**Kick-off memo: bag palletizing robot arm**

Cement, feed and fertiliser packers still stack sacks by hand. They need a palletizing robot arm, delivered with its stand and a sack gripper. We plan 400 a year.

**Work**
- Rating: 180 kg at the tool flange, gripper included, at 3,195 mm reach.
- Sacks: up to 50 kg, 800 x 400 mm, 150 to 220 mm thick. They are porous paper or woven plastic, loosely filled, and always lie level.
- Pick-up: roller conveyor, 60 mm rollers at 115 mm pitch.
- Pallets: on the floor, 150 mm high, stacked to 2.0 m. Sack centres lie 1.6 to 2.4 m from the robot's vertical axis.
- Rate: 500 sacks an hour with an 80° swing.
- Customers place pallets all round, so the arm must turn half a turn each way.

**Site**
- Stand within 1.4 x 1.4 m of floor; whole machine under 1,800 kg.
- The arm is exchanged by fork truck: forks up to 100 x 50 mm, at 430 mm centres.
- Abrasive dust and hosing down: IP65. Hall up to 45 °C.
- Supply: our existing 400 V servo cabinet, and air at 6 bar.

**Safety and interfaces**
- EN ISO 10218-1. If the control fails, the three main axes must be caught mechanically at full speed with rated load. Whatever catches them may be spent.
- A sack must not fall when air or power fails.
- Tool flange to ISO 9409-1, 125 mm circle, because customers change grippers.

**Money**
- Works cost €42,000 without the cabinet.
- Tooling for the whole machine: €150,000 at most.

Processes and suppliers are open.

The designer's answer:

**Decisions**

1. **Working heights come first.** The gripper hangs 585 mm below the flange, and the flange 250 mm below the wrist axis. To carry a sack over a 2.0 m stack with 50 mm to spare, the wrist must rise to 2,050 + 585 + 250 = 2,885 mm. On the first layer it comes down to about 1,030 mm, because the gripper's tines dip 44 mm below their closed place as they open.

2. **A serial arm that levels itself with a motor.**
   - A portal over a 2.4 m circle needs posts nearly 5 m apart, and the floor space is 1.4 m.
   - Tie rods would keep the flange level without a motor. The forearm's tilt spans 145°, though, so a rod's lever falls to sin 17.5° = 30% at both ends, and every pivot sits in abrasive dust.
   - I use five sealed joints: A1 turns, A2 and A3 lift, A5 levels and A6 turns the sack. Reach is 350 + 1,350 cos 5° + 1,220 + 280 = 3,195 mm.

3. **The arm stands on a 900 mm stand.** The two links span 2,570 mm. With the shoulder 675 mm above the floor, the far row's top layer lies √(1,770² + 2,210²) = 2,831 mm away, out of reach. On the stand it is 2,202 mm. Legs are 120 x 10 tube, the lower rails 80 x 6 and the upper ones 160 x 80 x 10. There are no diagonals, so hands reach the base from below, and A1's reversing torque goes through the tube walls at the welds.

4. **Two motor sizes for five axes.** A1 to A3 share a 27 N m motor, A5 and A6 an 11 N m one. Bought cycloidal reducers bring their own main bearings. Rated torque is motor x ratio x 0.85; the cables let A1 to A3 use 88% of it continuously.

| Axis | Need | Rated / peak |
|---|---|---|
| A1 | 180 kg x 2.4² x 4.2 rad/s² = 4.4 kN m, plus the arm's inertia | 5.3 / 12 kN m |
| A2 | about 10.1 kN m at full reach (estimate), less the balancer | 5.7 / 14 kN m |
| A3 | 180 x 9.81 x 1.5 = 2.65 kN m, plus forearm and wrist | 5.5 / 11 kN m |
| A5 | 180 x 9.81 x 0.28 = 0.49 kN m, plus the load's own offset | 1.3 / 2.6 kN m |
| A6 | 30 kg m² x 4.4 rad/s² = 0.13 kN m | 0.93 / 1.9 kN m |

5. **A gas balancer relieves A2.** Without it A2 would need almost twice the motor. The cylinder pulls on 2,099 mm² (63 bore, 36 rod). At 173 bar that is 36 kN on a 188 mm lever, or 6.8 kN m, which leaves A2 about 3.3 kN m. A disc bursts at 330 bar (69 kN).

6. **Cables run through the middle of A1.** Its reducer has a 100 mm bore with a liner, so the motor stands 170 mm aside and drives through a helical pair. A6 does the same at 135 mm, where the liner keeps oil out of the flange's bore. The gears are hobbed last, from heat-treated steel, so no quench distorts the flanks.

7. **A1's stop has to move.** A fixed stop and a dog of any width use up part of the circle. The dog therefore drags a finger 68 mm either way along a track, and the axis works over ±185°.

8. **Plastic buffers are to catch a runaway.** They are PA6 that flows at about 80 MPa.
   - A1 and A2 use the same 48 x 60 piece: 1,656 mm² x 80 = 132 kN. A2's peak drive force is 14,000 / 0.272 = 51 kN, so the drive alone does not set it.
   - A3 uses 38 x 45: 78 kN against 54 kN. That is 55 MPa, and PA6 reaches 80 only dry and cool. Moist, at 45 °C, it can flow below 55: A3 then needs a wider buffer or a plastic that takes up less water.
   - A crash crushes them, and they are renewed. At full speed it brings A2 4.5 kJ and A3 1.7 kJ. A1 gets 180 x 3.195² x 1.83² / 2 = 3.1 kJ from the load alone; its crush with arm and rotor must be worked out, and may ask for longer buffers.

9. **Iron near the column, aluminium beyond the elbow.** Each kilogram at the wrist costs A2 25 N m. Base, turntable and link arm are ductile iron; forearm and swing housing are A356. All five are cored sand castings. I expect permanent moulds for castings over a metre long to break the €150,000 tooling limit. Sand asks for 1.5° draft, walls of 10 to 12 mm and core openings, which also let the output screws be driven.

10. **Forks carry the sack.** Suction leaks through porous sacks. Side clamps at a friction of 0.3 must squeeze with 490 / 0.6 = 820 N, which deforms a loose filling and depends on air.
    - Ten 16 mm tines a side pass between the rollers with 19.5 mm on each flank.
    - With the load on twelve tines, each bends by 41 N x 165 mm: 28 MPa at its thread root.
    - Half a sack at the tips asks 40 N m of a fork. Its 63 mm cylinder gives 143 N m at 6 bar.
    - A pad presses the sack down for the swing.

**Making, at 400 a year**
- Stand: sawn tube and laser-cut plate, welded. The base's seat is milled afterwards, so weld distortion does not reach it.
- Castings: bearing and reducer seats bored, then painted with the seats masked. A356 is ordered in temper T6.
- Pins, rod, liners and tool flange: turned. Balancer barrel and head: welded, then honed as one.
- Brackets, covers, carriers and pad: laser cut, some bent. Gripper beams: slot profile.
- Loop tray: vacuum-formed HDPE, whose tool is cheap.
- Bought: motors with brakes and resolvers, reducers, accumulators, seals, pneumatic cylinders, guides and valve terminal.

**Cables and hoses**
- The harness loops in a greased tray under the base, rises through A1 and follows the outside of the link arm in conduit. An outrigger holds it clear of the elbow.
- The gripper's air comes down in an arch from a bracket on the wrist to a rotary union.

**Assembly and service**
1. Weld and paint the stand, press in two pins, bolt down the base with eight M24.
2. Fit A1's buffers, finger and lid, then the turntable with reducer and dog.
3. Add link arm, forearm and the bench-built wrist.
4. Fit the motors; the helical pinions wind into mesh.
5. Pin the balancer in place and charge it. Hang the gripper.
6. Lay the harness, close the tray from beneath, fill with oil, zero each axis with its gauge.

After a crash on A1, renew buffer, finger, dog and dog screws, and inspect the A2 reducer, which the jolt tilts beyond its rating. If that exceeds its maker's limit for a single shock, A1 needs softer, longer buffers, and a longer track so that the finger keeps its 68 mm. After a full-speed hit, crack-test the castings.

**Check against the brief**
- 3,195 mm reach: met. 180 kg: to be tested. With the load far off centre A5 needs an estimated 1,280 of 1,300 N m, and the wrist motor has almost no thermal margin. Servo motors are rated for 40 °C, so at 45 °C A5 falls short: it needs a higher ratio, a stronger motor or, if the buyer agrees, a smaller offset.
- Sacks: met. Between the tines and the pad's screw heads lie 242 mm with the pad up and about 117 mm with it out; 415 mm lie between the tine bars.
- Stack: met. A2 works from -101° to -24°, A3 from 62° to 136° and A5 from -100° to 4°, within all joint ranges. A sack laid beside a 220 mm thick neighbour drops about 280 mm, because the opening tines must clear that neighbour; whether the sacks bear it is to be tested.
- Conveyor: the roller gaps fit. The swinging tines also need 60 mm of free depth out to 430 mm on each side of the sack's centre, which is to be tested on each line. Where side frames stand in the way, the pick-up needs wider rollers.
- 500 sacks an hour: to be tested; the planned cycle of 6.4 s gives 562.
- Half a turn each way: met, ±185°.
- Floor: met, 1,220 mm over the feet. Mass: to be tested, an estimated 1,650 kg.
- Truck forks: met, tubes of 120 x 64 at 430 mm centres.
- Flange: met, with the 125 mm circle, the 80 mm pilot and the standard's six M10. Twelve M12 would also fit the circle, but standard grippers would have to be redrilled. The A6 output's screws stand 15° to either side of the tool's threads and the dowel.
- IP65, 45 °C, and holding a sack without air or power: to be tested. A check valve and double-solenoid valves keep the forks shut. A torn hose would still open them, so each fork cylinder has its own pilot-operated check valve on the closing port. It keeps its air when the supply is off, and is vented by hand before service.
- EN ISO 10218-1 and mechanical catching: to be tested. The buffers' flow stress is a handbook value. The balancer's head holds pressure, so the link arm's 11 mm wall is drawn in beside it. After a full crush on A2, 25 mm, it clears the head by about 12 mm, and after 35 mm by about 4. A wall 11 mm further out would leave about 1 mm after the full crush, and a casting varies by more.
- 400 V cabinet and 6 bar air: connected as asked. The 4 mm² cores bear about 14 A with all motors at rated current, against 16 A rated, so continuous full load is excluded. The amplifiers are therefore set to hold A1 to A3 to 14 A rms, 88% of rated torque. A heat run at 45 °C must confirm that figure, and the 6.5 A in the wrist motors' 0.75 mm² cores.
- Cost and tooling: not costed, so both limits stay open until quotes are in. Sand castings, two motor sizes, shared buffers and laser-cut plate serve them.

**Trade-offs, and what they leave open**
- The A1 motor cables flex as if on a 60 mm radius where 106 is advised. They are a wear part. A broken earth core could leave a motor live, so a flexing test must set when they are renewed. The hazard remains until the loop gets its 106 mm or the turntable a second earth, and the model has neither yet.
- The stand's upper rails weigh 66 kg more than 80 x 6 tube would. In that tube their welds would see an estimated 106 MPa range. At the toe, fillet welds bear only about 80 over two million sacks, 4,000 hours' work, and from five million on 80 x ∛(2/5) = 59. The deeper tube's section modulus is 150 cm³ against 37, which leaves 106 x 37 / 150 = 26 MPa, or 52 if the stiffer rail draws twice the moment. At the root they bear only 36, or 27 from five million on, so 52 would fail: the upper rails need full-penetration welds, which aren't drawn yet. The feet must bear on the floor or on grout, not hang on their anchors.
- The turntable's front buffer lug is a heavy place that may hide a shrinkage void. First castings are to be cut open.

**Not yet fit to swing a sack over a pallet**

What is still open or to be tested above holds up its release, first of all the catching of a runaway. If the A2 reducer's maker doesn't allow the jolt of a crash on A1, that axis gets the longer buffers and track, which the model below doesn't have.

design.py (build123d, millimetres) builds the pieces and their assembly, and ends with product, the parts list, where each made piece names the folder of its shop programs. Its other words: bodies: what moves as one, the first standing still; joins: how the copies of a body hold; joints: a tree, each at 0 in the pose drawn; stops: copies that meet at the end of a range; loops: pins that close a linkage; couples: gears, screws, belts and cables; followers: pushed along until they touch; order: each copy with the way it comes from, and how far; show: about six seconds of the product at work; stands: false if it is held, hung or bolted down; mounted: what a wall, door or bench holds; pushed: stays until it is moved on; carries: the load of its use; yearly: how many are made in a year; spec: the ratings, loads, sizes and flows of such a product; drives: what moves each axis; tools: tool points with their payload; harnesses: wires and cables with their ends, holds and runs, cut to length. Part 1 of 5:

FILE: design.py
"""Five-axis bag palletizing robot, 180 kg at 3195 mm, on its pedestal, with a fork gripper for sacks."""
import functools
import math
from bisect import bisect
from collections import namedtuple
from itertools import accumulate

from build123d import *


# ---- Axes. Each link's X points forward, Y to the robot's left.
A2_OUT, A2_UP = 350, 675
LINK_LENGTH, FOREARM_LENGTH = 1350, 1220
A6_OUT, FLANGE_DOWN = 280, 250
BASE_HEADING = 180
POSE = {"A1": 76, "A2": -46, "A3": 83, "A5": -37, "A6": 97}
MASTERING = {"A1": 0, "A2": -90, "A3": 90, "A5": 0, "A6": 0}  # the pose in which the axes are zeroed
LIMITS = {"A1": (-185, 185), "A2": (-140, -5), "A3": (0, 155), "A5": (-120, 25), "A6": (-350, 350)}  # buffers 1 to 2 degrees beyond on A1 to A3

# ---- Fasteners: ISO 261 pitch, ISO 273 clearance, ISO 4762 head and key. All without a lock nut go in with threadlocker.
# Class 10.9, fully torqued in steel and iron, to 8.8 values in aluminium, M8 to 20 N m in slot nuts and to 10 on the buffers' sleeves, and M6 to 2 N m on the tray.
PITCH = {3: 0.5, 4: 0.7, 5: 0.8, 6: 1, 8: 1.25, 10: 1.5, 12: 1.75, 16: 2, 20: 2.5, 24: 3}
CLEAR = {3: 3.4, 4: 4.5, 5: 5.5, 6: 6.6, 8: 9, 10: 11, 12: 13.5, 16: 17.5, 20: 22, 24: 26}
HEAD = {3: 5.5, 4: 7, 5: 8.5, 6: 10, 8: 13, 10: 16, 12: 18, 16: 24}
KEY = {3: 2.5, 4: 3, 5: 4, 6: 5, 8: 6, 10: 8, 12: 10, 16: 14}
FINE = 1.5  # pitch of plugs, glands and hydraulic ports
PLAY = 0.06  # off the diameter of each spigot
LEAD_IN = 1
EDGE_BREAK, BROKEN_FROM = 0.5, 150  # milled round the outlines of large plates, and round windows of that girth or more; tumbled and hand-deburred edges are drawn sharp
DRAFT = 1.5

# ---- Servo motors, flanges to IEC 60072
Motor = namedtuple("Motor", "side length cap flange spigot circle screw shaft reach key end_screw oring stator stator_bore")
BIG = Motor(190, 250, 36, 16, 180, 215, 12, 32, 58, 10, 12, 150, 144, 87)
SMALL = Motor(120, 225, 14, 12, 110, 130, 8, 19, 40, 6, 6, 100, 104, 70)  # its 11 N m ask 15.8 kPa of magnets 68 across and 96 long
SPIGOT_HEIGHT, SPIGOT_ROOM, SHAFT_SHOULDER = 3.8, 4, 6
SHAFT_SEAL_WIDTH, SHAFT_SEAL_STEP = 7, 12  # DIN 3760; its outside is that much larger than the journal
SOCKET_SIDE, SOCKET_RISE, SOCKET_BACK, SOCKET_NOSE = 24, 17, 16, 26
CORD, THIN_CORD = 3, 1.5

# ---- Cycloidal reducers; z runs from the case's seat toward the output
Ring = namedtuple("Ring", "circle count screw")
Reducer = namedtuple("Reducer", "flange_d body_d carrier_d spigot flange case output sun_d bore planet case_ring carrier_ring")
REDUCER = {
    "A1": Reducer(480, 420, 360, 25, 35, 78, 90, 140, 100, 14, Ring(450, 24, 12), Ring(240, 12, 16)),
    "A2": Reducer(395, 330, 270, 20, 35, 88, 100, 54, 0, 14, Ring(364, 16, 16), Ring(196, 18, 16)),
    "A3": Reducer(325, 276, 226, 55, 25, 55, 65, 54, 0, 14, Ring(302, 16, 12), Ring(176, 12, 16)),
    "A5": Reducer(220, 184, 150, 40, 18, 42, 50, 34, 0, 10, Ring(203, 12, 8), Ring(116, 9, 10)),
    "A6": Reducer(236, 194, 164, 45, 56, 46, 48, 96, 66, 10, Ring(215, 12, 8), Ring(138, 12, 8)),
}
PILOT_DEPTH, SEAL_WIDTH, ECCENTRIC = 5, 8, 2
A6_SCREW_SINK, CASE_THREAD = 10, {8: 24, 12: 28, 16: 34}
A5_WASHER = (10.5, 20, 2)  # ISO 7089, under the heads that bear on the aluminium forearm

# ---- Offset helical stages of the two hollow axes
# They are finish-hobbed last, from heat-treated steel, so that no quench spoils the flanks, which bear 570 MPa at peak torque.
Stage = namedtuple("Stage", "module pinion wheel width dish pilot ring hole")
STAGE = {"A1": Stage(2.5, 23, 107, 25, 9, 190, Ring(214, 6, 8), 76), "A6": Stage(2, 43, 86, 15, 6, 120, Ring(133, 6, 5), 96)}
# Each wheel lies between the two bearings of its centre gear: one in the reducer's carrier, one in the casting, at this depth behind the case's seat
BallBearing = namedtuple("BallBearing", "number bore outer width depth")
WHEEL_BEARING, BEARING_RELIEF = {"A1": BallBearing(61824, 120, 150, 16, 80), "A6": BallBearing(61816, 80, 100, 10, 82)}, 2
GEAR_JOURNAL, GEAR_END_PLAY = 12, 0.1  # of a centre gear in the carrier
OFFSET = {"A1": 170, "A6": 135}
HELIX = {axis: math.degrees(math.acos(s.module * (s.pinion + s.wheel) / (2 * OFFSET[axis]))) for axis, s in STAGE.items()}
BACKLASH, MOST_BACKLASH = 0.15, 0.3  # as hobbed, and the limit at which the teeth are drawn
RATIO = {"A1": 50, "A2": 250, "A3": 240, "A5": 140, "A6": 50}

# ---- Pedestal
PEDESTAL_HEIGHT, PEDESTAL_WIDTH = 900, 1100
LEG, RAIL, LOW_RAIL_Z = 120, 80, 130
LEG_WALL, RAIL_WALL = 10, 6  # the frame has no diagonals, so these walls carry A1's reversing torque at the welds
UPPER_RAIL = 160  # height of the upper rails, which have the legs' wall: their welds bear the most
TOP_PLATE, TOP_LIP, TOP_HOLE = 24, 10, 580
TOP_SEAT, TOP_SKIM = (604, 990), 1  # the ring that is milled flat for the base
TRAY, TRAY_WALL, TRAY_DEPTH, TRAY_RIM, TRAY_RIM_R, TRAY_DRAFT = 650, 3.8, 70, 40, 270, 5  # under the A1 loop
TRAY_DRAIN = 8  # for water that runs down the A1 bore
TRAY_PITCH, TRAY_WASHER = 311, (6.4, 18, 1.6)  # ISO 7093
TRAY_SCREWS = [(i * TRAY_PITCH, j * TRAY_PITCH) for i in (-1, 0, 1) for j in (-1, 0, 1) if i or j]
FOOT, FOOT_PLATE, ANCHOR_PITCH = 240, 20, 180
LEG_AT = (PEDESTAL_WIDTH - LEG) / 2
LEG_LENGTH, RAIL_LENGTH = PEDESTAL_HEIGHT - TOP_PLATE - FOOT_PLATE, PEDESTAL_WIDTH - 2 * LEG
VENT_D = 6

# ---- Base
BASE_WIDTH, BASE_CORNER, BASE_FLANGE, BASE_SEAT = 830, 250, 32, 30
BASE_BOLTS = [(sx * x, sy * y) for x, y in ((352, 258), (258, 352)) for sx in (1, -1) for sy in (1, -1)]
BASE_PINS, BASE_PIN_D, BASE_PIN_SHANK = [(0, 380), (0, -380)], 20, 16
BASE_TOP, BASE_CEILING = 205, 174
FORK_SLOT_AT, FORK_SLOT_Z, FORK_SLOT, FORK_POCKET = 215, 134, (120, 64), (180, 520)
FORK_WALL = 10  # of the two tubes that keep a truck's forks from the harness
SPUR_WIDTH, SPUR_TOP = 242, 212  # it carries the connector box
TOWER, TOWER_X, TOWER_TOP, TOWER_LEDGE = (148, 366), -313, 256, 226  # it houses the A1 stop
TUNNEL, TUNNEL_Z, BASE_EARTH_AT = (150, 150), 109, (-392, -42)
TRACK, TRACK_X, TRACK_DEPTH, TRACK_R, TRACK_PLAY = (82, 296), -313, 56, 11, 0.6
FINGER_LENGTH, FINGER_BACK, FINGER_NOSE, FINGER_REACH = 80, 16, 40, 260
STOP_LID, STOP_LID_X, STOP_LID_SCREWS = (110, 348), -322, (80, 322)
DOG_THICK, DOG_BACK, DOG_REACH, DOG_TIP, DOG_SPAN, DOG_SINK = 25, 256, 290, 36, 57, 13
OVERRUN = 6  # of A1 past half a turn, to its buffers
BOX, BOX_DEPTH, BOX_Z, BOX_SCREWS, PANEL = (220, 180), 120, 115, (196, 156), 6
BOX_CHANNEL = 11  # for the M8 screws, with room for the scatter of the extrusion
PANEL_MOTOR, PANEL_DATA, PANEL_TOOL, PANEL_AIR, PANEL_EARTH = (0, -25), (-52, 35), (0, 35), (45, 35), (-86, -25)
TONGUE, TONGUE_LENGTH, TONGUE_AT, TONGUE_SCREWS, TONGUE_STUD = (40, 12), 205, (0, -73), (24, 0), 190

# ---- Turntable
A1_SEAT, DECK, A1_MOTOR_Z, A1_ROOM_TOP = 290, 405, 412, 388
RING_R, TURNTABLE_WALL = 240, 12
A2_SEAT, A2_RELIEF, A2_MOTOR_Y, POCKET_R, POCKET_SEAT, POCKET_STOCK = 10, 470, 70, 150, 272, 3
A1_SEAL_SIZE = (120, 12)  # DIN 3760, 100 x 120 x 12
SHOULDER = [  # height, rear, front, width to the left, fullness
    (325, -222, 222, 222, 2), (365, -232, 262, 236, 2.1), (415, -234, 362, 254, 2.5), (468, -230, 460, 268, 3.1), (525, -218, 526, 266, 3.9),
    (600, -185, 567, 252, 4.7), (675, -70, 580, 236, 5.2), (750, 70, 567, 220, 5), (815, 160, 532, 203, 5), (862, 216, 484, 184, 4.6),
    (890, 268, 432, 156, 4), (903, 320, 380, 105, 3)]
FACET_Y, FACET_LEAN = 220, 11
WELL_FRONT, WELL_LEFT = 54, 150
TAIL_IN, TAIL_OUT, TAIL_PAD_Y, TAIL_BOSS_Y = -135, -168, -108, -196
TAIL_HEEL, TAIL_CHIN, TAIL_RIB = (-175, 305), (-515, 550), (380, 42, 26)  # ends of its lower edge; length, height and thickness of the rib along it
BALANCER_PIVOT, BALANCER_Y = (-440, 630), -238
RING_BOSS_ANGLE, RING_BOSS_D, RING_BOSS_RISE, A1_PORT_Z = 60, 44, 5, 325
LIFTING_BOSS_AT, LIFTING_BOSS_R = (-10, 228, 668), 18

# ---- Crush buffers of A1 to A3, of polyamide that flows at about 80 MPa
# They bear the drives' peak torque without setting: 51 kN of 132 on A2, 54 kN of 78 on A3.
# A runaway at full speed with rated load brings 4.5 kJ to A2 and 1.7 kJ to A3, rotors included. It shortens them by 25 and 17, with 230 and 125 kN, and they are then renewed.
BUFFER_D, BUFFER_HEIGHT, BUFFER_R, BUFFER_Y = 48, 60, 272, -35
TRACK_BUFFER_X = -305  # A1 takes the same buffers as A2, in the ends of the finger's track and just outside the dog's sweep
ELBOW_BUFFER_D, ELBOW_BUFFER_HEIGHT, ELBOW_STOP_R, ELBOW_BUFFER_Y = 38, 45, 205, -78
BUFFER_FLOOR, BUFFER_SCREW, BUFFER_THREAD, BUFFER_GAP = 10, 8, 18, 2  # the screw's head lies under the crushed height; degrees beyond the limits
BUFFER_SLEEVE = (8.4, 11, BUFFER_FLOOR)  # it takes the screw's preload off the plastic

# ---- Link arm: station, outer side, inner side, half depth, fullness
# Between 200 and 420 it is drawn in, to clear the balancer's head while a buffer is crushed.
LINK = [(-196, -170, -96, 60, 2.6), (-150, -232, -96, 142, 3), (-70, -300, -100, 192, 3.5), (40, -346, -112, 205, 4), (200, -362, -134, 182, 4.2),
        (420, -364, -152, 154, 4.2), (700, -346, -160, 136, 4), (950, -314, -158, 130, 4), (1130, -278, -151, 142, 4), (1245, -252, -144, 153, 4), (1510, -243, -139, 160, 4)]
LINK_WALL, HEAD_R, HUB_R, SKIRT_R, SKIRT_Y = 11, 160, 226, 205, 5
BAND_R, BAND_Y, HORN_R, HORN_ANGLE = 240, (-66, -4), 305, 39
HUB_BACK, HUB_OPENING = -122, 260
HEAD_BACK, HEAD_OPENING, HEAD_COVER_Y, HEAD_COVER = -171, 212, -258, Ring(232, 6, 6)
EYE, EAR_R, EAR_FACE, EAR_SLOT = (25, 197), 52, -324, 68
SLOT_FLOOR, SLOT_WALL, SLOT_KNEE, SLOT_FALL = 141, 13, -60, 20  # the floor falls to the rear, and clears the rod while a buffer is crushed
STOP_LUG, STOP_LUG_Y, STOP_LUG_FOOT = (60, 48), (-57, -114, -158), 110  # for the A3 buffers: length and thickness; tip, knee and root; thickness at the root
HEAD_LUG, HEAD_LUG_Y = [(78, 128), (150, 36), (148, 104, 10), (118, 138, 10)], (-204, -166)

# ---- Forearm: station, right side, left side, underside, top, fullness
FOREARM = [(-230, -46, 58, -125, 148, 7), (-120, -32, 72, -164, 156, 7), (0, -26, 82, -176, 158, 7), (220, -48, 86, -176, 146, (7, 6)),
           (500, -106, 62, -156, 129, (7, 5)), (800, -138, 6, -126, 116, (7, 5)), (1050, -156, -44, -112, 110, (6, 5)), (1335, -152, -54, -115, 115, 5)]
FOREARM_WALL, WRIST_R, ELBOW_BOSS_R = 10, 115, 165
A3_SEAT, A3_MOTOR_Y, A3_ROOM_R = -75, 90, 128
WRIST_BACK, WRIST_OPENING, WRIST_COVER_Y, WRIST_COVER = -73, 144, -157, Ring(164, 4, 6)
OUTRIGGER_AT, OUTRIGGER_SCREWS, OUTRIGGER_STUDS = (135, 20, 162), (0, 30), {"crest": (0, -80), "elbow": (0, -310)}
HATCH_X, HATCH_OPENING, HATCH_Y, HATCH_COVER = 330, 84, -88, Ring(104, 4, 6)
CORE_HOLE, CORE_HOLE_AT, TAIL_COVER, TAIL_COVER_SCREWS = (54, 150), (-231, 8, 0), (76, 176), (56, 156)
ELBOW_LUG, ELBOW_LUG_Y = [(-20, -152), (-9, -250, 4), (9, -250, 4), (20, -152)], (-26, 44)
BUFFER_RIB, BUFFER_RIB_Y = [(-26, 0, 4), (28, 0, 16), (64, -28), (120, 55), (104, 79, 4), (56, 82, 40), (2, 60, 24)], (-104, -24)  # behind each A3 buffer: toward the axis, and away from the buffer

# ---- Swing housing and tool flange
A5_SEAT, A5_MOTOR_Y, CHEEK_R = -3, 90, 114
SWING_TOP, A6_SEAT, SWING_R, LOBE_R, LOBE_BOTTOM = -70, -180, 136, 82, -160
SWING_DECK, NECK = 22, (185, -122, 44)
A5_LEDGE = 39  # solid behind the A5 seat: 10 lie between the points of its blind holes and the oil
BRACKET_PAD, BRACKET_PAD_SIZE = (-168, -112), (50, 90)
BRACKET_SCREWS = [(BRACKET_PAD[0], BRACKET_PAD[1] + up) for up in (20, -20)]
BRACKET_KNEE, BRACKET_TIP, BRACKET_WIDTH, BRACKET_SHEET = (-172, -58), (-312, 92), 46, 10
FLANGE_D, FLANGE_PILOT, FLANGE_BORE, FLANGE_RING, DOWEL_D, DOWEL_ANGLE = 160, 80, 60, Ring(125, 6, 10), 10, 0  # ISO 9409-1-125
FLANGE_THICK = FLANGE_DOWN + A6_SEAT - REDUCER["A6"].output
DOWEL_LENGTH, DOWEL_PROUD = 45, 10  # it passes from the gripper through the flange into the A6 output
DOWEL_SLOT = (12, 10.02)  # radial, in the A6 output: the spigot centres the flange, and the dowel only clocks it
LINER_RING, LINER_COLLAR, LINER_BORE = Ring(82, 4, 5), 6, {"A1": 86, "A6": 56}
A6_SEAL_SIZE = (65, 80, 8)  # DIN 3760
LINER_GROOVE = {"A1": 22, "A6": -10}
PLUG_THREAD, GAUGE_THREAD, STUD_THREAD = 14, 12, 8
A6_GAUGE_ANGLE, GAUGE_CAP, SHOULDER_GAUGE_CAP = 60, 22, 42
SHORT_FEELER, LONG_FEELER, FEELER_D, NOTCH = 26, 42.5, 4, 1.5  # from a gauge cartridge's seat to the rim that it feels

# ---- Balancer; z runs from the rear pivot along the rod
BARREL_D, BARREL_BORE, BARREL_FROM, BARREL_TO, BARREL_SINK = 80, 63, 65, 385, 5
BARREL_SPIGOT, HONE_RELIEF = 78, 12
BLOCK_WIDTH, MANIFOLD_LENGTH, MANIFOLD_THICK, PASSAGE_Z, ACCUMULATOR_AT = 100, 254, 50, 22, 104
REAR_EYE_R, REAR_EYE_WIDTH, REAR_CAP = 60, 60, 20
ROD_D, ROD_LENGTH, ROD_THREAD, ROD_END, PISTON_LENGTH = 36, 374, 24, 37, 36
ROD_PILOT, ROD_PILOT_LENGTH = 26, 29  # the piston's plain seat
O_RING_ROOM, BACK_UP = 4, 1.4  # ISO 3601: both O-rings in the oil have a back-up ring on their dry side, in the same groove
ROD_RELIEF, ROD_RELIEF_WIDTH, ROD_RELIEF_R = 21.7, 5, 1  # DIN 76
ROD_NECK, ROD_NECK_LENGTH, ROD_FLATS, ROD_FLAT_LENGTH = 33, 24, 27, 16  # the neck is thinner than the seals that pass over its flats
PISTON_NUT, ROD_WASHER = (36, 24), (25.3, 39, 3.4)  # DIN 980 and DIN 25201
PORT_SPOT, PORT_SEAL = 0.5, {14: (14.7, 22, 1.5), 18: (18.7, 26, 1.5)}  # each oil port has a bonded seal on a spot face
ROD_EYE_R, ROD_EYE_WIDTH, ROD_EYE_REACH = 50, 40, 85
GLAND_PLUG, GLAND_FLANGE, GLAND_NOSE, GLAND_RING = 20, 16, 26, Ring(80, 6, 8)
RUNNING_GAP = 0.5  # on the diameters of piston and gland, which ride on their guide strips
PIVOT_D, PIVOT_DEPTH, PIVOT_COLLAR, PIVOT_BOSS_D, PIVOT_BOSS_LENGTH = 50, 48, 78, 84, 68
EYE_PIN_LENGTH, KEEPER_D, KEEPER_THICK, KEEPER_RING = 150, 72, 6, Ring(56, 2, 6)
PIN_D, BEARING_D, BEARING_WIDTH = 35, 72, 28  # sealed spherical roller bearing BS2-2207-2RS
EYE_COVER_D, EYE_COVER_THICK, EYE_COVER_RING, EYE_MOUTH = 98, 4, Ring(86, 4, 5), 46

# ---- Resolver converter; x along the row of glands, y toward them, z out of the box
RDC_AT, RDC, RDC_DEPTH, RDC_WALL, RDC_FLOOR = (-385, 610), (210, 144), 44, 6, 10
RDC_SCREWS, RDC_LID_SCREWS = [(-45, 50), (85, 50)], (194, 128)
BOARD, BOARD_THICK, BOARD_Y, BOARD_Z, BOARD_SCREWS = (176, 80), 1.6, -22, 18, [(0, 17), *((x, y) for x in (-83, 83) for y in (-34, 33))]
RDC_PORTS = {name: (k - 2.5) * 27 for k, name in enumerate(("data", "A6", "A5", "A3", "A2", "A1"))}
Header = namedtuple("Header", "columns pegs")  # Micro-Fit; the plug that brings 24 V is too wide for a resolver's header
RDC_HEADERS = {port: Header(5, 7.7) if port == "data" else Header(4, 4.7) for port in RDC_PORTS}

# ---- Gripper; z = 0 at the tool flange, y along the sack
ADAPTER, ADAPTER_WALL, ADAPTER_PLATE, ADAPTER_HEIGHT = 200, 12, 15, 65  # the tube's wall
ADAPTER_WASHER = (10.5, 25, 4)  # DIN 7349: a fully torqued M10 bears on the aluminium with 115 MPa
DECK_PLATE, DECK_SIZE, DECK_SCREWS = 20, (310, 540), (270, 380)  # the plate's thickness
PROFILE, SLOT, BEAM_X, BEAM_Y, CROSS_BEAM = 40, 8.2, 135, 440, 800
LONG_BEAM = 2 * BEAM_Y + PROFILE + 40
DECK_Z = -ADAPTER_PLATE - ADAPTER_HEIGHT
BEAM_TOP = DECK_Z - DECK_PLATE
CROSS_TOP = BEAM_TOP - PROFILE
CROSS_BOTTOM = CROSS_TOP - 2 * PROFILE
ANGLE_WIDTH, ANGLE_THICK, ANGLE_FOOT_SCREW = 36, 5, 26  # brackets at the beams' crossings
FORK_X, SLIDE_STROKE, FORK_OPEN = 280, 50, 50
GUIDE_LENGTH, GUIDE_HEIGHT, GUIDE_HOLES, GUIDE_SCREWS = 160, 30, (-60, 0, 60), (36, 32)  # size 20 profile rail
CARRIER_SHEET, CARRIER_BEND, CARRIER_END, CARRIER_PAD, CARRIER_LIP = 10, 15, 545, 220, 75
LIP_SCREWS, LIP_SCREW_Z = (110, 0), 46
CARRIER_TOP = CROSS_BOTTOM - GUIDE_HEIGHT
PILLOW_Y, PILLOW_HEIGHT, PILLOW_SCREWS = 485, 36.5, 105  # UCP205
SHAFT_D, SHAFT_LENGTH = 25, 1030
SHAFT_Z = CARRIER_TOP - CARRIER_SHEET - PILLOW_HEIGHT
ARM_Y, ARM_LENGTH, ARM_THICK, ARM_HUB_R, ARM_FOOT = 445, 140, 20, 28, 45
FORK_KEY, KEYSEAT_DEPTH, KEYWAY_DEPTH = (28, 8, 7), 4, 3.3  # DIN 6885
HUB_SLIT, HUB_LUG, HUB_SCREW_AT, HUB_SCREW_SEAT = 2, (32, 50), 21, 24
LEVER_Y, LEVER_LENGTH, LEVER_BLADE, LEVER_STEP = 330, 94, 12, 26
DRIVE_Y = LEVER_Y + (ARM_THICK - LEVER_BLADE) / 2
BAR, BAR_LENGTH, BAR_SCREWS = (ARM_FOOT, 20), 1070, 28
TINES, TINE_PITCH, TINE_D, TINE_DROP, TINE_FOOT, TINE_BEND, TINE_PROUD = 10, 115, 16, 280, 165, 32, 18
TINE_NUT = (24, 14.8)  # ISO 4032
AirCylinder = namedtuple("AirCylinder", "bore stroke side body cap port shoulder")
PUSHER, CYLINDER_SCREWS, CYLINDER_ROD = AirCylinder(40, SLIDE_STROKE, 54, 105, 28, 14, 30), 38, 16  # ISO 15552
PUSH_Y, PUSH_Z, END_PLATE, POST, POST_X = 492, CROSS_TOP - 30, 10, (20, 44), 90
CLOSER, REAR_EYE_REACH, CLEVIS_AT = AirCylinder(63, 80, 75.5, 49, 16, 8, 8), 32, 86  # ISO 21287
FORK_PINS = REAR_EYE_REACH + CLOSER.body + CLOSER.stroke + CLEVIS_AT
PAD, PAD_SHEET, PAD_LIP, PAD_Y, PAD_STROKE, PAD_UNIT, PAD_SCREWS = (240, 620), 3, 24, 150, 125, 215, (80, 0)
VALVE_Y, VALVE_SCREWS, VALVE_PITCH = -236, (216, 0), 22

# ---- Seats that follow from the reducers
A2_OUTPUT = A2_SEAT - REDUCER["A2"].output
A3_OUTPUT = A3_SEAT - REDUCER["A3"].output
A5_OUTPUT = A5_SEAT - REDUCER["A5"].output
MOTOR_WALL = {"A2": 20, "A3": 34, "A5": 26}
SPOT = 2  # depth of spot faces
OIL_PLUGS = {"A1": [(145, -100)], "A2": [(0, 122), (0, -122)], "A3": [(0, 112), (0, -112)], "A5": [(0, 76), (0, -76)], "A6": [(76, -20), (20, -76)]}


# ================================================================ Features
X, Y, Z = Vector(1, 0, 0), Vector(0, 1, 0), Vector(0, 0, 1)
CUT, CENTRE = Mode.SUBTRACT, [(0, 0)]


def polar(r, angle, centre=(0, 0)):
    return centre[0] + r * math.cos(math.radians(angle)), centre[1] + r * math.sin(math.radians(angle))


def around(ring):
    """The places of a ring of screws, which straddle the x axis."""
    return [polar(ring.circle / 2, (k + 0.5) * 360 / ring.count) for k in range(ring.count)]


def corners(size, centre=(0, 0)):
    return sorted({(centre[0] + sx * size[0] / 2, centre[1] + sy * size[1] / 2) for sx in (1, -1) for sy in (1, -1)})


def face(origin, out):
    """A working plane that looks along out; its x is the piece's X, or Y on a face that looks along X."""
    out = Vector(out).normalized()
    across = Y if abs(out.X) > 0.99 else X
    return Plane(origin, x_dir=across - out * across.dot(out), z_dir=out)


def level(z, way=1):
    return face((0, 0, z), Z * way)


def break_edges(plate, windows=True):
    """Chamfers both sides of a level plate."""
    rims = [rim for side in plate.faces().filter_by(Plane.XY) for rim in (side.wires() if windows else [side.outer_wire()]) if rim.length > BROKEN_FROM]
    chamfer([edge for rim in rims for edge in rim.edges()], EDGE_BREAK)


def flipped(plane, offset=0):
    return Plane(plane.origin + plane.z_dir * offset, x_dir=plane.x_dir, z_dir=-plane.z_dir)


def turned(profile, plane=Plane.XY, mode=Mode.ADD):
    """Revolves (radius, height) corners about the plane's normal; a third number rounds that corner."""
    return revolve(outline(profile, Plane(plane.origin, x_dir=plane.x_dir, z_dir=-plane.y_dir)), Axis(plane.origin, plane.z_dir), mode=mode)


def outline(points, plane=Plane.XY):
    """A sketch of straight sides through (x, y) corners; a third number rounds that corner."""
    area = sum(a[0] * b[1] - a[1] * b[0] for a, b in zip(points, [*points[1:], points[0]]))
    with BuildSketch(plane, mode=Mode.PRIVATE) as sketch:
        Polygon(*[p[:2] for p in (points if area > 0 else points[::-1])], align=None)
        for x, y, r in (p for p in points if len(p) > 2):
            fillet(sketch.vertices().sort_by_distance((x, y, 0))[0], r)
    return sketch.sketch


def wrapped(circles, plane=Plane.XY):
    """A sketch of the taut band round (x, y, radius) circles, given counter-clockwise."""
    pairs = list(zip(circles, [*circles[1:], circles[0]]))
    ways = [math.degrees(math.atan2(b[1] - a[1], b[0] - a[0]) - math.acos((a[2] - b[2]) / math.dist(a[:2], b[:2]))) for a, b in pairs]
    with BuildSketch(plane, mode=Mode.PRIVATE) as sketch:
        with BuildLine():
            for (a, b), way, onward in zip(pairs, ways, [*ways[1:], ways[0]]):
                Line(polar(a[2], way, a), polar(b[2], way, b))
                ThreePointArc(polar(b[2], way, b), polar(b[2], way + (onward - way) % 360 / 2, b), polar(b[2], onward, b))
        make_face()
    return sketch.sketch


def slab(plane, size, height, radius=0, centre=(0, 0), taper=0, mode=Mode.ADD):
    """Extrudes a rectangle, with round corners if a radius is given."""
    with BuildSketch(plane, mode=Mode.PRIVATE) as sketch:
        with Locations(centre):
            RectangleRounded(*size, radius) if radius else Rectangle(*size)
    return extrude(sketch.sketch, height, taper=taper, mode=mode)


def hexagon(plane, flats, height, mode=Mode.ADD):
    with BuildSketch(plane, mode=Mode.PRIVATE) as sketch:
        RegularPolygon(flats / 2, 6, major_radius=False)
    return extrude(sketch.sketch, height, mode=mode)


def disc(d, z0, z1, plane=Plane.XY, bore=0, mode=Mode.ADD):
    return turned([(bore / 2, z0), (d / 2, z0), (d / 2, z1), (bore / 2, z1)], plane, mode)


Hole = namedtuple("Hole", "kind plane points d depth pitch above")
HOLES = []  # the hole table of the pieces built so far


def sunk(hole, profile):
    """Cuts a hole of that (radius, height) profile at each of its points, and enters it in the hole table."""
    HOLES.append(hole)
    tool = turned(profile, mode=Mode.PRIVATE)
    add([hole.plane * Pos(x, y) * tool for x, y in hole.points], mode=CUT)


def plain(kind, plane, points, d, depth, pitch=0, above=0):
    sunk(Hole(kind, plane, points, d, depth, pitch, above), [(0, above), (d / 2, above), (d / 2, -depth), (0, -depth)])


def drilled(plane, points, d, depth, above=0):
    """Holes through a wall."""
    plain("through", plane, points, d, depth, above=above)


def counterbored(plane, points, d, depth, above=0):
    """Counterbores and spot faces."""
    plain("flat", plane, points, d, depth, above=above)


def threaded(plane, points, d, depth, pitch=None, above=0):
    """Threads through a wall."""
    plain("threaded", plane, points, d, depth, pitch or PITCH[d], above)


def bored(plane, d, depth, points=CENTRE, lead=LEAD_IN, through=False):
    """An H7 seat with a lead-in."""
    sunk(Hole("open seat" if through else "seat", plane, points, d, depth, lead, 0), [(0, 0), (d / 2 + lead, 0), (d / 2, -lead), (d / 2, -depth), (0, -depth)])


def tapped(plane, points, d, depth, pitch=None, above=0):
    """Blind threads; the core hole goes three pitches deeper and ends in the drill's point."""
    pitch = pitch or PITCH[d]
    core, floor = (d - pitch) / 2, -depth - 3 * pitch
    sunk(Hole("tapped", plane, points, d, depth, pitch, above),
         [(0, above), (d / 2, above), (d / 2, -depth), (core, -depth), (core, floor), (0, floor - core * math.tan(math.radians(20)))])


def motor_ring(motor):
    return Ring(motor.circle, 4, motor.screw)


def motor_seat(plane, motor, hole, wall, blind=slice(None)):
    """blind: the screws that end in solid metal; the others go in with sealant."""
    places = around(motor_ring(motor))
    bored(plane, motor.spigot, SPIGOT_ROOM)
    drilled(plane.offset(-SPIGOT_ROOM), CENTRE, hole, wall - SPIGOT_ROOM)
    if places[blind]:
        tapped(plane, places[blind], motor.screw, 2 * motor.screw - 1)
    if places[blind] != places:
        threaded(plane, [p for p in places if p not in places[blind]], motor.screw, wall)


def case_seat(plane, reducer):
    bored(plane, reducer.body_d, reducer.spigot + 1)
    tapped(plane, around(reducer.case_ring), reducer.case_ring.screw, CASE_THREAD[reducer.case_ring.screw])


def wheel_bearing_boss(case, bearing, wall):
    """Takes the boss for a centre gear's bearing out of a gear room."""
    r, tip = bearing.outer / 2, -bearing.depth
    turned([(r - 5, tip), (r + wall, tip, 2), (r + wall + 4, tip - 24), (r - 6, tip - 24)], case, CUT)


def wheel_bearing_seat(case, bearing):
    """It is bored with the case's seat; only the outer ring meets its shoulder."""
    bored(case.offset(-bearing.depth), bearing.outer, bearing.width, lead=0.5)
    counterbored(case.offset(-bearing.depth - bearing.width), CENTRE, bearing.outer - 6, BEARING_RELIEF)


def carrier_seat(plane, reducer, wall, washer=0):
    """The pilot for a reducer's output, and its screws' holes through a wall, spot-faced behind."""
    ring = reducer.carrier_ring
    bored(plane, reducer.carrier_d, PILOT_DEPTH)
    drilled(plane, around(ring), CLEAR[ring.screw], wall)
    counterbored(flipped(plane, -wall), CENTRE, ring.circle + (washer or HEAD[ring.screw]) + 4, SPOT, above=1)


def roof(plane, draft=DRAFT):
    """Trims what stands beyond an upright plane, which leans in both ways from the parting at z = 0."""
    lean = 300 * math.tan(math.radians(draft))
    side = Plane((plane.origin.X, plane.origin.Y, 0), x_dir=plane.z_dir, z_dir=plane.z_dir.cross(Z))
    return extrude(outline([(0, 0), (-lean, 300), (60, 300), (60, -300), (-lean, -300)], side), 400, both=True, mode=CUT)


def drafted(sketch, y0, y1):
    """A rib of that side outline between y0 and y1, whose flanks lean in from the parting at z = 0."""
    lean = 400 * math.tan(math.radians(DRAFT))
    with BuildPart(mode=Mode.PRIVATE) as rib:
        extrude(sketch, 500, both=True)
        extrude(outline([(y0, 0), (y0 + lean, -400), (y1 - lean, -400), (y1, 0), (y1 - lean, 400), (y0 + lean, 400)], Plane.YZ), 2000, both=True, mode=Mode.INTERSECT)
    return rib.part


# ================================================================ Sculpted bodies
def section(x, y0, y1, z0, z1, upper, lower, slope, half_only):
    """The outline across X at x. Fullness: 2 an ellipse, 6 nearly square. Both halves lean in from z = 0 by the draft."""
    y, half, edges = (y0 + y1) / 2, (y1 - y0) / 2, []
    for high, power in ((z1, upper), (z0, lower)):
        lean = min(slope * abs(high), 0.6 * half)
        turns = [k * math.pi / 400 for k in range(401)]
        rise = [abs(math.sin(t)) ** (2 / power) if 0 < k < 400 else 0 for k, t in enumerate(turns)]
        fine = [Vector(x, y + (half - lean * r) * math.copysign(abs(math.cos(t)) ** (2 / power), math.cos(t)), high * r) for t, r in zip(turns, rise)]
        run = [0, *accumulate((b - a).length for a, b in zip(fine, fine[1:]))]
        spots = [(bisect(run, s := run[-1] * k / 16) - 1, s) for k in range(1, 16)]
        points = [fine[0], *(fine[i] + (fine[i + 1] - fine[i]) * ((s - run[i]) / (run[i + 1] - run[i])) for i, s in spots), fine[-1]]
        ways = [Vector(0, -lean, way * high).normalized() * (run[-1] / 16) for way in (1, -1)]
        edges.append(Edge.make_spline(points, ways, parameters=list(range(17)), scale=False))
    return Wire([edges[0], Edge.make_line((x, y0, 0), (x, y1, 0))] if half_only else edges)


def even(rows, count=30):
    """Rows at even steps, on curves that pass through the given ones and never overshoot them."""
    steps = [math.hypot(b[0] - a[0], max(abs(v - u) for u, v in zip(a[1:5], b[1:5]))) for a, b in zip(rows, rows[1:])]
    rates = [[(v - u) / h for u, v in zip(a, b)] for a, b, h in zip(rows, rows[1:], steps)]
    slopes = [rates[0], *([2 * p * q / (p + q) if p * q > 0 else 0 for p, q in zip(a, b)] for a, b in zip(rates, rates[1:])), rates[-1]]
    out = []
    for i in range(count):
        s, k = i * sum(steps) / (count - 1), 0
        while k < len(steps) - 1 and s > steps[k]:
            s, k = s - steps[k], k + 1
        t, h = s / steps[k], steps[k]
        out.append([(1 + 2 * t) * (1 - t) ** 2 * a + t * (1 - t) ** 2 * h * p + t * t * (3 - 2 * t) * b + t * t * (t - 1) * h * q
                    for a, b, p, q in zip(rows[k], rows[k + 1], slopes[k], slopes[k + 1])])
    return out


def body(rows, wall=0, barrel=0, half_only=False, at=Plane.XY):
    """A smooth solid along X through rows (x, y0, y1, z0, z1, fullness), or with a wall the room inside it. barrel: the radius that closes its far end."""
    rows = [(*r[:5], *(r[5] if isinstance(r[5], tuple) else (r[5], r[5]))) for r in rows]
    beside = lambda rows: [(rows[max(k - 1, 0)], rows[min(k + 1, len(rows) - 1)]) for k in range(len(rows))]
    rows = [(r[0], *(r[i] + wall * math.hypot(1, (b[i] - a[i]) / (b[0] - a[0])) * (1 if i % 2 else -1) for i in range(1, 5)), *r[5:])
            for r, (a, b) in zip(rows, beside(rows))]
    if barrel:
        x, y0, y1, z0, z1, *fullness = rows.pop()
        rows += [(x - barrel + (barrel - wall) * math.sqrt(1 - f * f), y0, y1, z0 * f, z1 * f, *fullness) for f in (1, 0.99, 0.97, 0.93, 0.87, 0.8, 0.7, 0.6, 0.5, 0.4, 0.3, 0.2, 0.12)]
    rows = even(rows, 34 if barrel else 22)
    steep = [min(math.hypot(1, max(abs(b[1] - a[1]), abs(b[2] - a[2])) / (b[0] - a[0])), 4) for a, b in beside(rows)]
    return Solid.make_loft([at * section(*r, math.tan(math.radians(DRAFT)) * s, half_only) for r, s in zip(rows, steep)])


# ================================================================ Machined faces of the castings, each looking out of its piece
A1_CASE, A1_CARRIER = level(A1_SEAT, -1), level(BASE_TOP)
A2_CASE, A2_CARRIER = face((A2_OUT, A2_SEAT, A2_UP), -Y), face((0, A2_OUTPUT + PILOT_DEPTH, 0), Y)
A3_CASE, A3_CARRIER = face((0, A3_SEAT, 0), -Y), face((LINK_LENGTH, A3_OUTPUT + PILOT_DEPTH, 0), Y)
A5_CASE, A5_CARRIER = face((0, A5_SEAT, 0), -Y), face((FOREARM_LENGTH, A5_OUTPUT + PILOT_DEPTH, 0), Y)
A6_CASE, A6_DECK = face((A6_OUT, 0, A6_SEAT), -Z), face((A6_OUT, 0, SWING_TOP), Z)
A1_MOTOR = face((-OFFSET["A1"], 0, A1_MOTOR_Z), Z)
A2_MOTOR = face((A2_OUT, A2_MOTOR_Y, A2_UP), Y)
A3_MOTOR = face((0, A3_MOTOR_Y, 0), Y)
A5_MOTOR = face((0, A5_MOTOR_Y, 0), Y)
A6_MOTOR = face((A6_OUT, OFFSET["A6"], SWING_TOP), Z)
CARRIER_WALL = {"A1": BASE_TOP - BASE_CEILING, "A2": A2_CARRIER.origin.Y - HUB_BACK, "A3": A3_CARRIER.origin.Y - HEAD_BACK, "A5": A5_CARRIER.origin.Y - WRIST_BACK}
BASE_REAR = Plane((-BASE_WIDTH / 2, 0, BOX_Z), x_dir=-Y, z_dir=-X)
BASE_EARTH = face((*BASE_EARTH_AT, TUNNEL_Z - TUNNEL[1] / 2), Z)
TRACK_FLOOR = face((TRACK_X, 0, TOWER_TOP - TRACK_DEPTH), Z)
A1_BUFFERS = [face((TRACK_BUFFER_X, side * TRACK[1] / 2, TOWER_TOP - TRACK_DEPTH / 2), -Y * side) for side in (1, -1)]
TAIL_BOSS = face((BALANCER_PIVOT[0], TAIL_BOSS_Y, BALANCER_PIVOT[1]), -Y)
TAIL_BOSS_BACK = flipped(TAIL_BOSS, -PIVOT_BOSS_LENGTH)
TAIL_PAD = Plane((RDC_AT[0], TAIL_PAD_Y, RDC_AT[1]), x_dir=-X, z_dir=Y)
A2_BUFFERS = [face((A2_OUT - BUFFER_R, BUFFER_Y, A2_UP - BUFFER_HEIGHT), Z), face((A2_OUT - BUFFER_HEIGHT, BUFFER_Y, A2_UP - BUFFER_R), X)]
EAR = face((EYE[0], EAR_FACE, EYE[1]), -Y)
A1_LINER, A1_SEAL = A1_CARRIER.offset(-PILOT_DEPTH - LINER_COLLAR - 0.2), level(A1_ROOM_TOP, -1)
HEAD_LID, WRIST_LID, HATCH_LID = face((LINK_LENGTH, HEAD_COVER_Y, 0), -Y), face((FOREARM_LENGTH, WRIST_COVER_Y, 0), -Y), face((HATCH_X, HATCH_Y, 0), -Y)
OUTRIGGER_PAD, TAIL_LID = face(OUTRIGGER_AT, Z), face(CORE_HOLE_AT, -X)
A3_BUFFERS = [Plane(Rot(0, side * BUFFER_GAP - limit, 0) * face((-ELBOW_STOP_R, ELBOW_BUFFER_Y, side * (STOP_LUG[1] / 2 + ELBOW_BUFFER_HEIGHT)), -Z * side).location)
              for limit, side in zip(LIMITS["A3"], (1, -1))]


def radial(r, angle, y, x=0):
    """A plane on a barrel about Y."""
    c, s = polar(1, angle)
    return face((x + r * c, y, r * s), (c, 0, s))


def outward(r, angle, z, x=0):
    """A plane on a drum about Z."""
    return face((*polar(r, angle, (x, 0)), z), (*polar(1, angle), 0))


A1_PORTS = [outward(RING_R, 0, A1_PORT_Z), outward(RING_R + RING_BOSS_RISE, RING_BOSS_ANGLE, A1_PORT_Z)]


def frames(pose):
    """Where the links stand at those angles."""
    base = Pos(0, 0, PEDESTAL_HEIGHT) * Rot(0, 0, BASE_HEADING)
    table = base * Rot(0, 0, pose["A1"])
    link = table * Pos(A2_OUT, 0, A2_UP) * Rot(0, pose["A2"], 0)
    arm = link * Pos(LINK_LENGTH, 0, 0) * Rot(0, pose["A3"], 0)
    swing = arm * Pos(FOREARM_LENGTH, 0, 0) * Rot(0, pose["A5"], 0)
    return {"base": base, "turntable": table, "link arm": link, "forearm": arm, "swing housing": swing, "flange": swing * Pos(A6_OUT, 0, -FLANGE_DOWN) * Rot(0, 0, pose["A6"])}


# In the mastering pose each cartridge's feeler, pressed by a dial gauge, drops into a notch on the other side of its joint.
# Each notch's offset is measured at the works and stored in the converter.
Gauge = namedtuple("Gauge", "link seat feeler")
GAUGES = {
    "A1": Gauge("base", outward(REDUCER["A1"].body_d / 2 + SHORT_FEELER, -90, 216), SHORT_FEELER),
    "A2": Gauge("link arm", radial(REDUCER["A2"].flange_d / 2 + LONG_FEELER, -38, -19), LONG_FEELER),
    "A3": Gauge("link arm", radial(REDUCER["A3"].body_d / 2 + SHORT_FEELER, 0, -126, LINK_LENGTH), SHORT_FEELER),
    "A5": Gauge("forearm", radial(REDUCER["A5"].body_d / 2 + SHORT_FEELER, 0, -42, FOREARM_LENGTH), SHORT_FEELER),
    "A6": Gauge("swing housing", outward(FLANGE_D / 2 + LONG_FEELER, A6_GAUGE_ANGLE, -231, A6_OUT), LONG_FEELER),
}


def gauge_from(axis, link, place=Plane.XY):
    """An axis's gauge seat in the mastering pose, seen from a plane of that link."""
    zero, gauge = frames(MASTERING), GAUGES[axis]
    return Plane((zero[link] * place.location).inverse() * zero[gauge.link] * gauge.seat.location)


def gauge_hole(axis, seat=None):
    seat = seat or GAUGES[axis].seat
    drilled(seat, CENTRE, FEELER_D + 2, GAUGES[axis].feeler - 2, above=3)
    tapped(seat, CENTRE, GAUGE_THREAD, 12, pitch=1, above=3)


def gauge_lug(axis, length):
    """It reaches from the end of a link over the reducer's case."""
    x, y, _ = GAUGES[axis].seat.origin
    for way in (1, -1):
        slab(level(0, way), (22, length), 16, 4, (x - 11, way * (y + 11 - length / 2)), taper=3)


def zero_notch(axis, seat, length):
    """A V of 90 degrees along a rim about Z, under the feeler."""
    rim = Plane(seat.offset(-GAUGES[axis].feeler).origin, x_dir=seat.z_dir, z_dir=Z)
    extrude(outline([(-NOTCH, 0), (1, -NOTCH - 1), (1, NOTCH + 1)], rim), length, both=True, mode=CUT)


# Seats of the cable clamps' studs
STUDS = {
    "turntable": {"trunk": face((WELL_FRONT, -22, 445), -X), "deck": face((35, -190, DECK), Z), "converter": face((-235, TAIL_IN, 695), Y)},
    "link arm": {"link 1": face((380, -371, 0), -Y), "link 2": face((750, -349, 0), -Y), "link 3": face((1040, -306, 0), -Y)},
    "forearm": {"arm 1": face((520, -118, 0), -Y), "arm 2": face((920, -157, 0), -Y)},
    "swing housing": {"wrist": face((176, -45, SWING_TOP - SPOT), Z)},
}


def stud_bosses(link):
    for plane in STUDS[link].values():
        turned([(0, 0), (12, 0, 3), (26, -15), (0, -15)], plane)


def stud_threads(link):
    for plane in STUDS[link].values():
        tapped(plane, CENTRE, STUD_THREAD, 10)


# ================================================================ Base
@functools.cache
def base_tower(stock=0):
    with BuildPart() as tower:
        slab(Plane.XY, TOWER, TOWER_TOP + stock, 24, (TOWER_X, 0), taper=DRAFT)
        gap = [(-232, 184), (-266, 130, 6), (TRACK_X, 128)]  # the dog and the finger's nose pass here, also while a buffer is crushed
        extrude(outline(gap + [(x, -y, *r) for x, y, *r in gap[::-1]], level(TOWER_LEDGE)), TOWER_TOP + stock + 1 - TOWER_LEDGE, taper=-DRAFT, mode=CUT)
    return tower.part

def base_outside():
    with BuildPart() as base:
        slab(Plane.XY, (BASE_WIDTH, BASE_WIDTH), BASE_FLANGE, BASE_CORNER, taper=3)
        fillet(base.edges().group_by(Axis.Z)[-1], 6)
        turned([(0, 20), (362, 20), (338, 40, 30), (226, 198, 30), (200, 198, 4), (196, BASE_TOP), (0, BASE_TOP)])
        for side in (1, -1):
            with BuildPart() as pocket:
                slab(level(20), FORK_POCKET, 168, 40, (side * FORK_SLOT_AT, 0), taper=2)
                fillet(pocket.edges().group_by(Axis.Z)[-1], 16)
        with BuildPart() as spur:
            slab(Plane.XY, (120, SPUR_WIDTH), SPUR_TOP, 0, (-BASE_WIDTH / 2, 0), taper=DRAFT)
            fillet(spur.edges().group_by(Axis.Z)[-1], 4)
        slab(BASE_REAR, (600, 600), 70, mode=CUT)
        add(base_tower())
        lug = GAUGES["A1"].seat.origin
        slab(level(160), (40, 25), TOWER_LEDGE + 1 - 160, 6, (lug.X, lug.Y + 11), taper=DRAFT)
    return base.part


def base_room(prints=0):
    """The hollow for the harness loop, with the tower's room and the cable tunnel; the fork tubes run through it."""
    floor = BASE_EARTH.origin.Z
    with BuildPart() as room:
        turned([(0, -1 - prints), (306 - prints / 20, -1 - prints), (306, 0), (306, 58, 20), (226, BASE_CEILING, 20), (44, BASE_CEILING), (40, BASE_TOP + 1 + prints), (0, BASE_TOP + 1 + prints)])
        slab(BASE_REAR.offset(1 + prints), TUNNEL, -220 - prints, 25, (0, TUNNEL_Z - BOX_Z))
        with BuildPart() as tower:
            slab(level(floor), (TOWER[0] - 32, TOWER[1] - 36), TUNNEL[1] - 2, 14, (TOWER_X, 0))
            fillet(tower.edges().filter_by(Plane.XY), 8)
        for side in (1, -1):
            with BuildPart() as pocket:
                slab(level(BASE_FLANGE), (FORK_SLOT[0] + 2 * FORK_WALL, FORK_POCKET[1] - 28), FORK_SLOT_Z - BASE_FLANGE, 28, (side * FORK_SLOT_AT, 0), taper=2)
                fillet(pocket.edges().filter_by(Plane.XY), 6)
        inner, under = FORK_SLOT_AT - FORK_SLOT[0] / 2 - FORK_WALL, FORK_SLOT_Z - FORK_SLOT[1] / 2 - FORK_WALL
        outer = FORK_SLOT_AT + FORK_POCKET[0] / 2 - 14
        for side in (1, -1):
            extrude(outline([(side * inner, under, 26), (side * outer, under, 4), (side * outer, BASE_TOP), (side * inner, BASE_TOP)], Plane.XZ), FORK_POCKET[1] / 2, both=True, mode=CUT)
    return room.part


def fork_slots(prints=0):
    return [slab(Plane.XZ.offset(-275 - prints), FORK_SLOT, 550 + 2 * prints, 16, (side * FORK_SLOT_AT, FORK_SLOT_Z), mode=Mode.PRIVATE) for side in (1, -1)]


def make_base():
    with BuildPart() as base:
        add(base_outside())
        for room in (base_room(), *fork_slots()):
            add(room, mode=CUT)
        slab(TRACK_FLOOR, TRACK, TRACK_DEPTH, TRACK_R, mode=CUT)
        carrier_seat(A1_CARRIER, REDUCER["A1"], CARRIER_WALL["A1"])
        counterbored(A1_CARRIER.offset(-PILOT_DEPTH), CENTRE, REDUCER["A1"].bore + 20, LINER_COLLAR + 0.2)
        bored(A1_LINER, REDUCER["A1"].bore, A1_LINER.origin.Z - BASE_CEILING, through=True)
        drilled(level(0, -1), BASE_BOLTS, CLEAR[24], BASE_FLANGE)
        counterbored(level(BASE_FLANGE), BASE_BOLTS, 48, BASE_FLANGE - BASE_SEAT, above=2)
        bored(level(0, -1), BASE_PIN_D, BASE_FLANGE, BASE_PINS, through=True)
        tapped(BASE_EARTH, CENTRE, 8, 18)
        tapped(level(TOWER_TOP), corners(STOP_LID_SCREWS, (STOP_LID_X, 0)), 8, 16)
        end_wall = (TOWER[1] - TRACK[1]) / 2
        for seat in A1_BUFFERS:
            threaded(flipped(seat, -end_wall), CENTRE, BUFFER_SCREW, end_wall)
        tapped(BASE_REAR, corners(BOX_SCREWS), 8, 18)
        gauge_hole("A1")
    return base.part


# ================================================================ Turntable
UPRIGHT = Plane((0, 0, 0), x_dir=Z, z_dir=Y)
SHOULDER_ROWS = [(z, rear, front, -width, width, n) for z, rear, front, width, n in SHOULDER]
FACET = face((A2_OUT, FACET_Y, A2_UP), (0, *polar(1, FACET_LEAN)))
TAIL = [(125, TAIL_HEEL[1]), (125, 398), (-62, 445, 60), (-75, 560, 150), (-200, 730, 110), (TAIL_CHIN[0], 700, 72), (*TAIL_CHIN, 90), TAIL_HEEL]


@functools.cache
def turntable_ring():
    """The ring over the A1 reducer, with the motor's pad."""
    with BuildPart() as ring:
        turned([(0, A1_SEAT), (RING_R, A1_SEAT), (RING_R, DECK, 26), (0, DECK)])
        with BuildSketch(level(A1_MOTOR_Z)):
            with Locations((-OFFSET["A1"], 0)):
                RectangleRounded(200, 200, 22)
        with BuildSketch(level(A1_MOTOR_Z - 35)):
            with Locations((-OFFSET["A1"], 0)):
                RectangleRounded(204, 204, 24)
        with BuildSketch(level(A1_MOTOR_Z - 58)):
            with Locations((-OFFSET["A1"] + 20, 0)):
                RectangleRounded(150, 170, 40)
        loft(ruled=True)
    return ring.part


@functools.cache
def turntable_tail():
    """It anchors the balancer's 53 kN: its toe spans the deck, and its ribbed lower edge runs down the ring."""
    edge = (Vector(TAIL_CHIN) - Vector(TAIL_HEEL)).normalized()
    under = Plane((TAIL_HEEL[0], TAIL_IN, TAIL_HEEL[1]), x_dir=(edge.X, 0, edge.Y), z_dir=(-edge.Y, 0, edge.X))
    with BuildPart() as tail:
        extrude(outline(TAIL, Plane.XZ.offset(-TAIL_IN)), TAIL_IN - TAIL_OUT, taper=4)
        fillet(tail.faces().sort_by(Axis.Y)[0].edges().filter_by(lambda e: e.center().Z > 360), 12)
        extrude(outline([(0, 0), (TAIL_RIB[0], 0), (0, TAIL_RIB[1])], under), -TAIL_RIB[2])
        turned([(0, 0), (PIVOT_BOSS_D / 2, 0), (60, -34), (0, -34)], TAIL_BOSS)
        turned([(0, SPOT), (18, SPOT), (30, -10), (0, -10)], TAIL_BOSS_BACK)
        for x, y in RDC_SCREWS:
            turned([(0, 0), (18, 0), (24, -28), (0, -28)], Plane(TAIL_PAD.location * Pos(x, y)))
    return tail.part


@functools.cache
def turntable_outside():
    with BuildPart() as table:
        add(body(SHOULDER_ROWS, half_only=True, at=UPRIGHT))
        slab(FACET, (1400, 1000), 100, mode=CUT)
        slab(face((A2_OUT, 0, SHOULDER[-1][0] - 0.5), (0, *polar(1, 90 - DRAFT))), (600, 600), 50, mode=CUT)
        add(turntable_ring())
        add(turntable_tail())
        top, front = A2_BUFFERS[0].origin.Z, A2_BUFFERS[1].origin.X
        extrude(outline([(WELL_FRONT, 380), (96, 380), (106, top), (WELL_FRONT, top)], Plane.XZ.offset(-12)), 76)  # lugs under the A2 buffers
        extrude(outline([(190, 366), (235, 366), (front, 376), (front, 430), (130, 402)], Plane.XZ.offset(-6)), 70)
        turned([(0, 0), (RING_BOSS_D / 2, 0, 4), (RING_BOSS_D / 2 + 12, -12), (0, -12)], A1_PORTS[1])
        (x, y, z), r = LIFTING_BOSS_AT, LIFTING_BOSS_R
        loft([wrapped([(x, y - 28, r + 4), (x, y, r)], level(z)), wrapped([(x, y - 28, r + 4), (x, y - 8, r)], level(z - 130))])  # boss for a lifting eye
    return table.part


def turntable_pocket():
    """The pocket round the A2 motor, as cast."""
    return turned([(0, POCKET_STOCK), (POCKET_R, POCKET_STOCK, 8), (POCKET_R + 12, 250), (0, 250)], A2_MOTOR, Mode.PRIVATE)


def turntable_well():
    """The open well for the A1 motor and the harness."""
    return extrude(outline([(WELL_FRONT, -30), (WELL_FRONT, WELL_LEFT, 70), (-280, WELL_LEFT), (-280, -30)], level(A1_MOTOR_Z)), 420, mode=Mode.PRIVATE)


@functools.cache
def turntable_room():
    """The hollow of the shoulder, open to the well and, for the cables, to the motor's pocket."""
    with BuildPart() as room:
        add(body(SHOULDER_ROWS[1:-1], TURNTABLE_WALL, half_only=True, at=UPRIGHT))
        slab(FACET.offset(-TURNTABLE_WALL), (1400, 1000), 100, mode=CUT)
        slab(Plane.XZ.offset(-16), (2000, 2000), 40, mode=CUT)
        slab(level(SHOULDER[-1][0] - 22), (2000, 2000), 50, mode=CUT)
        turned([(0, 300), (600, 300), (600, 380), (232, 380), (228, A1_MOTOR_Z, 14), (0, A1_MOTOR_Z)], mode=CUT)
        turned([(0, -80), (262, -80), (262, -44), (236, -42), (198, -13, 10), (POCKET_R + 12, -13, 8), (POCKET_R + 24, 250), (0, 250)], A2_MOTOR, CUT)
        slab(face((A2_OUT - POCKET_R + 20, 140, A2_UP), -X), (100, 110), 90, 30)
    return room.part


def turntable_gear_rooms(prints=0):
    a1, a2 = REDUCER["A1"], REDUCER["A2"]
    r1, r2, floor = a1.body_d / 2 - 4, a2.body_d / 2 - 4, A2_SEAT - A2_MOTOR_Y + MOTOR_WALL["A2"]
    with BuildPart(mode=Mode.PRIVATE) as room:
        turned([(0, 1 + prints), (r1, 1 + prints), (r1, -a1.spigot - 10), (r1 + 6, -a1.spigot - 20), (r1 + 6, A1_SEAT - A1_ROOM_TOP, 3), (0, A1_SEAT - A1_ROOM_TOP)], A1_CASE)
        wheel_bearing_boss(A1_CASE, WHEEL_BEARING["A1"], 12)
        turned([(0, 0), (24, 0), (11, -24), (0, -24)], STUDS["turntable"]["deck"], CUT)  # a boss under the stud's blind hole
    return [room.part, turned([(0, A2_SEAT + 1 + prints), (r2 - prints / 20, A2_SEAT + 1 + prints), (r2, A2_SEAT), (r2, -a2.spigot - 5), (r2 - 16, floor, 4), (0, floor)], A2_CASE, Mode.PRIVATE)]


def make_turntable():
    with BuildPart() as table:
        add(turntable_outside())
        for room in (turntable_well(), turntable_pocket(), turntable_room(), *turntable_gear_rooms()):
            add(room, mode=CUT)
        disc(A2_RELIEF, 0, A2_SEAT + 1, A2_CASE, mode=CUT)
        disc(POCKET_SEAT, 0, POCKET_STOCK + 1, A2_MOTOR, mode=CUT)
        case_seat(A1_CASE, REDUCER["A1"])
        wheel_bearing_seat(A1_CASE, WHEEL_BEARING["A1"])
        case_seat(A2_CASE, REDUCER["A2"])
        motor_seat(A1_MOTOR, BIG, STAGE["A1"].hole, A1_MOTOR_Z - A1_ROOM_TOP, blind=slice(1, 3))
        motor_seat(A2_MOTOR, BIG, STAGE["A1"].hole, MOTOR_WALL["A2"], blind=slice(0))
        bored(A1_SEAL, A1_SEAL_SIZE[0], A1_SEAL_SIZE[1])
        drilled(A1_SEAL.offset(-A1_SEAL_SIZE[1]), CENTRE, REDUCER["A1"].bore + 3, A1_MOTOR_Z - A1_ROOM_TOP - A1_SEAL_SIZE[1])
        counterbored(level(DECK), OIL_PLUGS["A1"], 24, SPOT, above=2)
        threaded(level(DECK - SPOT), OIL_PLUGS["A1"], PLUG_THREAD, DECK - SPOT - A1_ROOM_TOP, FINE)
        threaded(A2_MOTOR, OIL_PLUGS["A2"], PLUG_THREAD, MOTOR_WALL["A2"], FINE)
        for port in A1_PORTS:
            drilled(port, CENTRE, 10, RING_R + RING_BOSS_RISE - REDUCER["A1"].body_d / 2 + 6)
            tapped(port, CENTRE, PLUG_THREAD, 12, FINE, above=1)
        tapped(face(LIFTING_BOSS_AT, Z), CENTRE, 16, 28)
        bored(TAIL_BOSS, PIVOT_D, PIVOT_DEPTH + 2)
        counterbored(TAIL_BOSS_BACK.offset(SPOT), CENTRE, HEAD[16] + 4, SPOT, above=1)
        drilled(TAIL_BOSS_BACK, CENTRE, CLEAR[16], PIVOT_BOSS_LENGTH - PIVOT_DEPTH - 2)
        tapped(TAIL_PAD, RDC_SCREWS, 6, 14)
        for lug in A2_BUFFERS:
            tapped(lug, CENTRE, BUFFER_SCREW, BUFFER_THREAD)
        stud_threads("turntable")
    return table.part


# ================================================================ Link arm
LINK_ROWS = [(x, outer, inner, -half, half, n) for x, outer, inner, half, n in LINK]
ON_A2, HUB_SEAT_R = face((0, 0, 0), Y), REDUCER["A2"].carrier_d / 2 + 8
MOUTH_CORING, MOUTH_CORING_Z = [(-145, -195), (-100, -243), (-100, -195)], (-112, 92)  # behind the mouth's rim the core follows the skin, and leaves no heavy place
SLOT_FLOORS = [face((SLOT_KNEE, BALANCER_Y, SLOT_FLOOR), Z.rotate(Axis.Y, -fall)) for fall in (0, SLOT_FALL)]
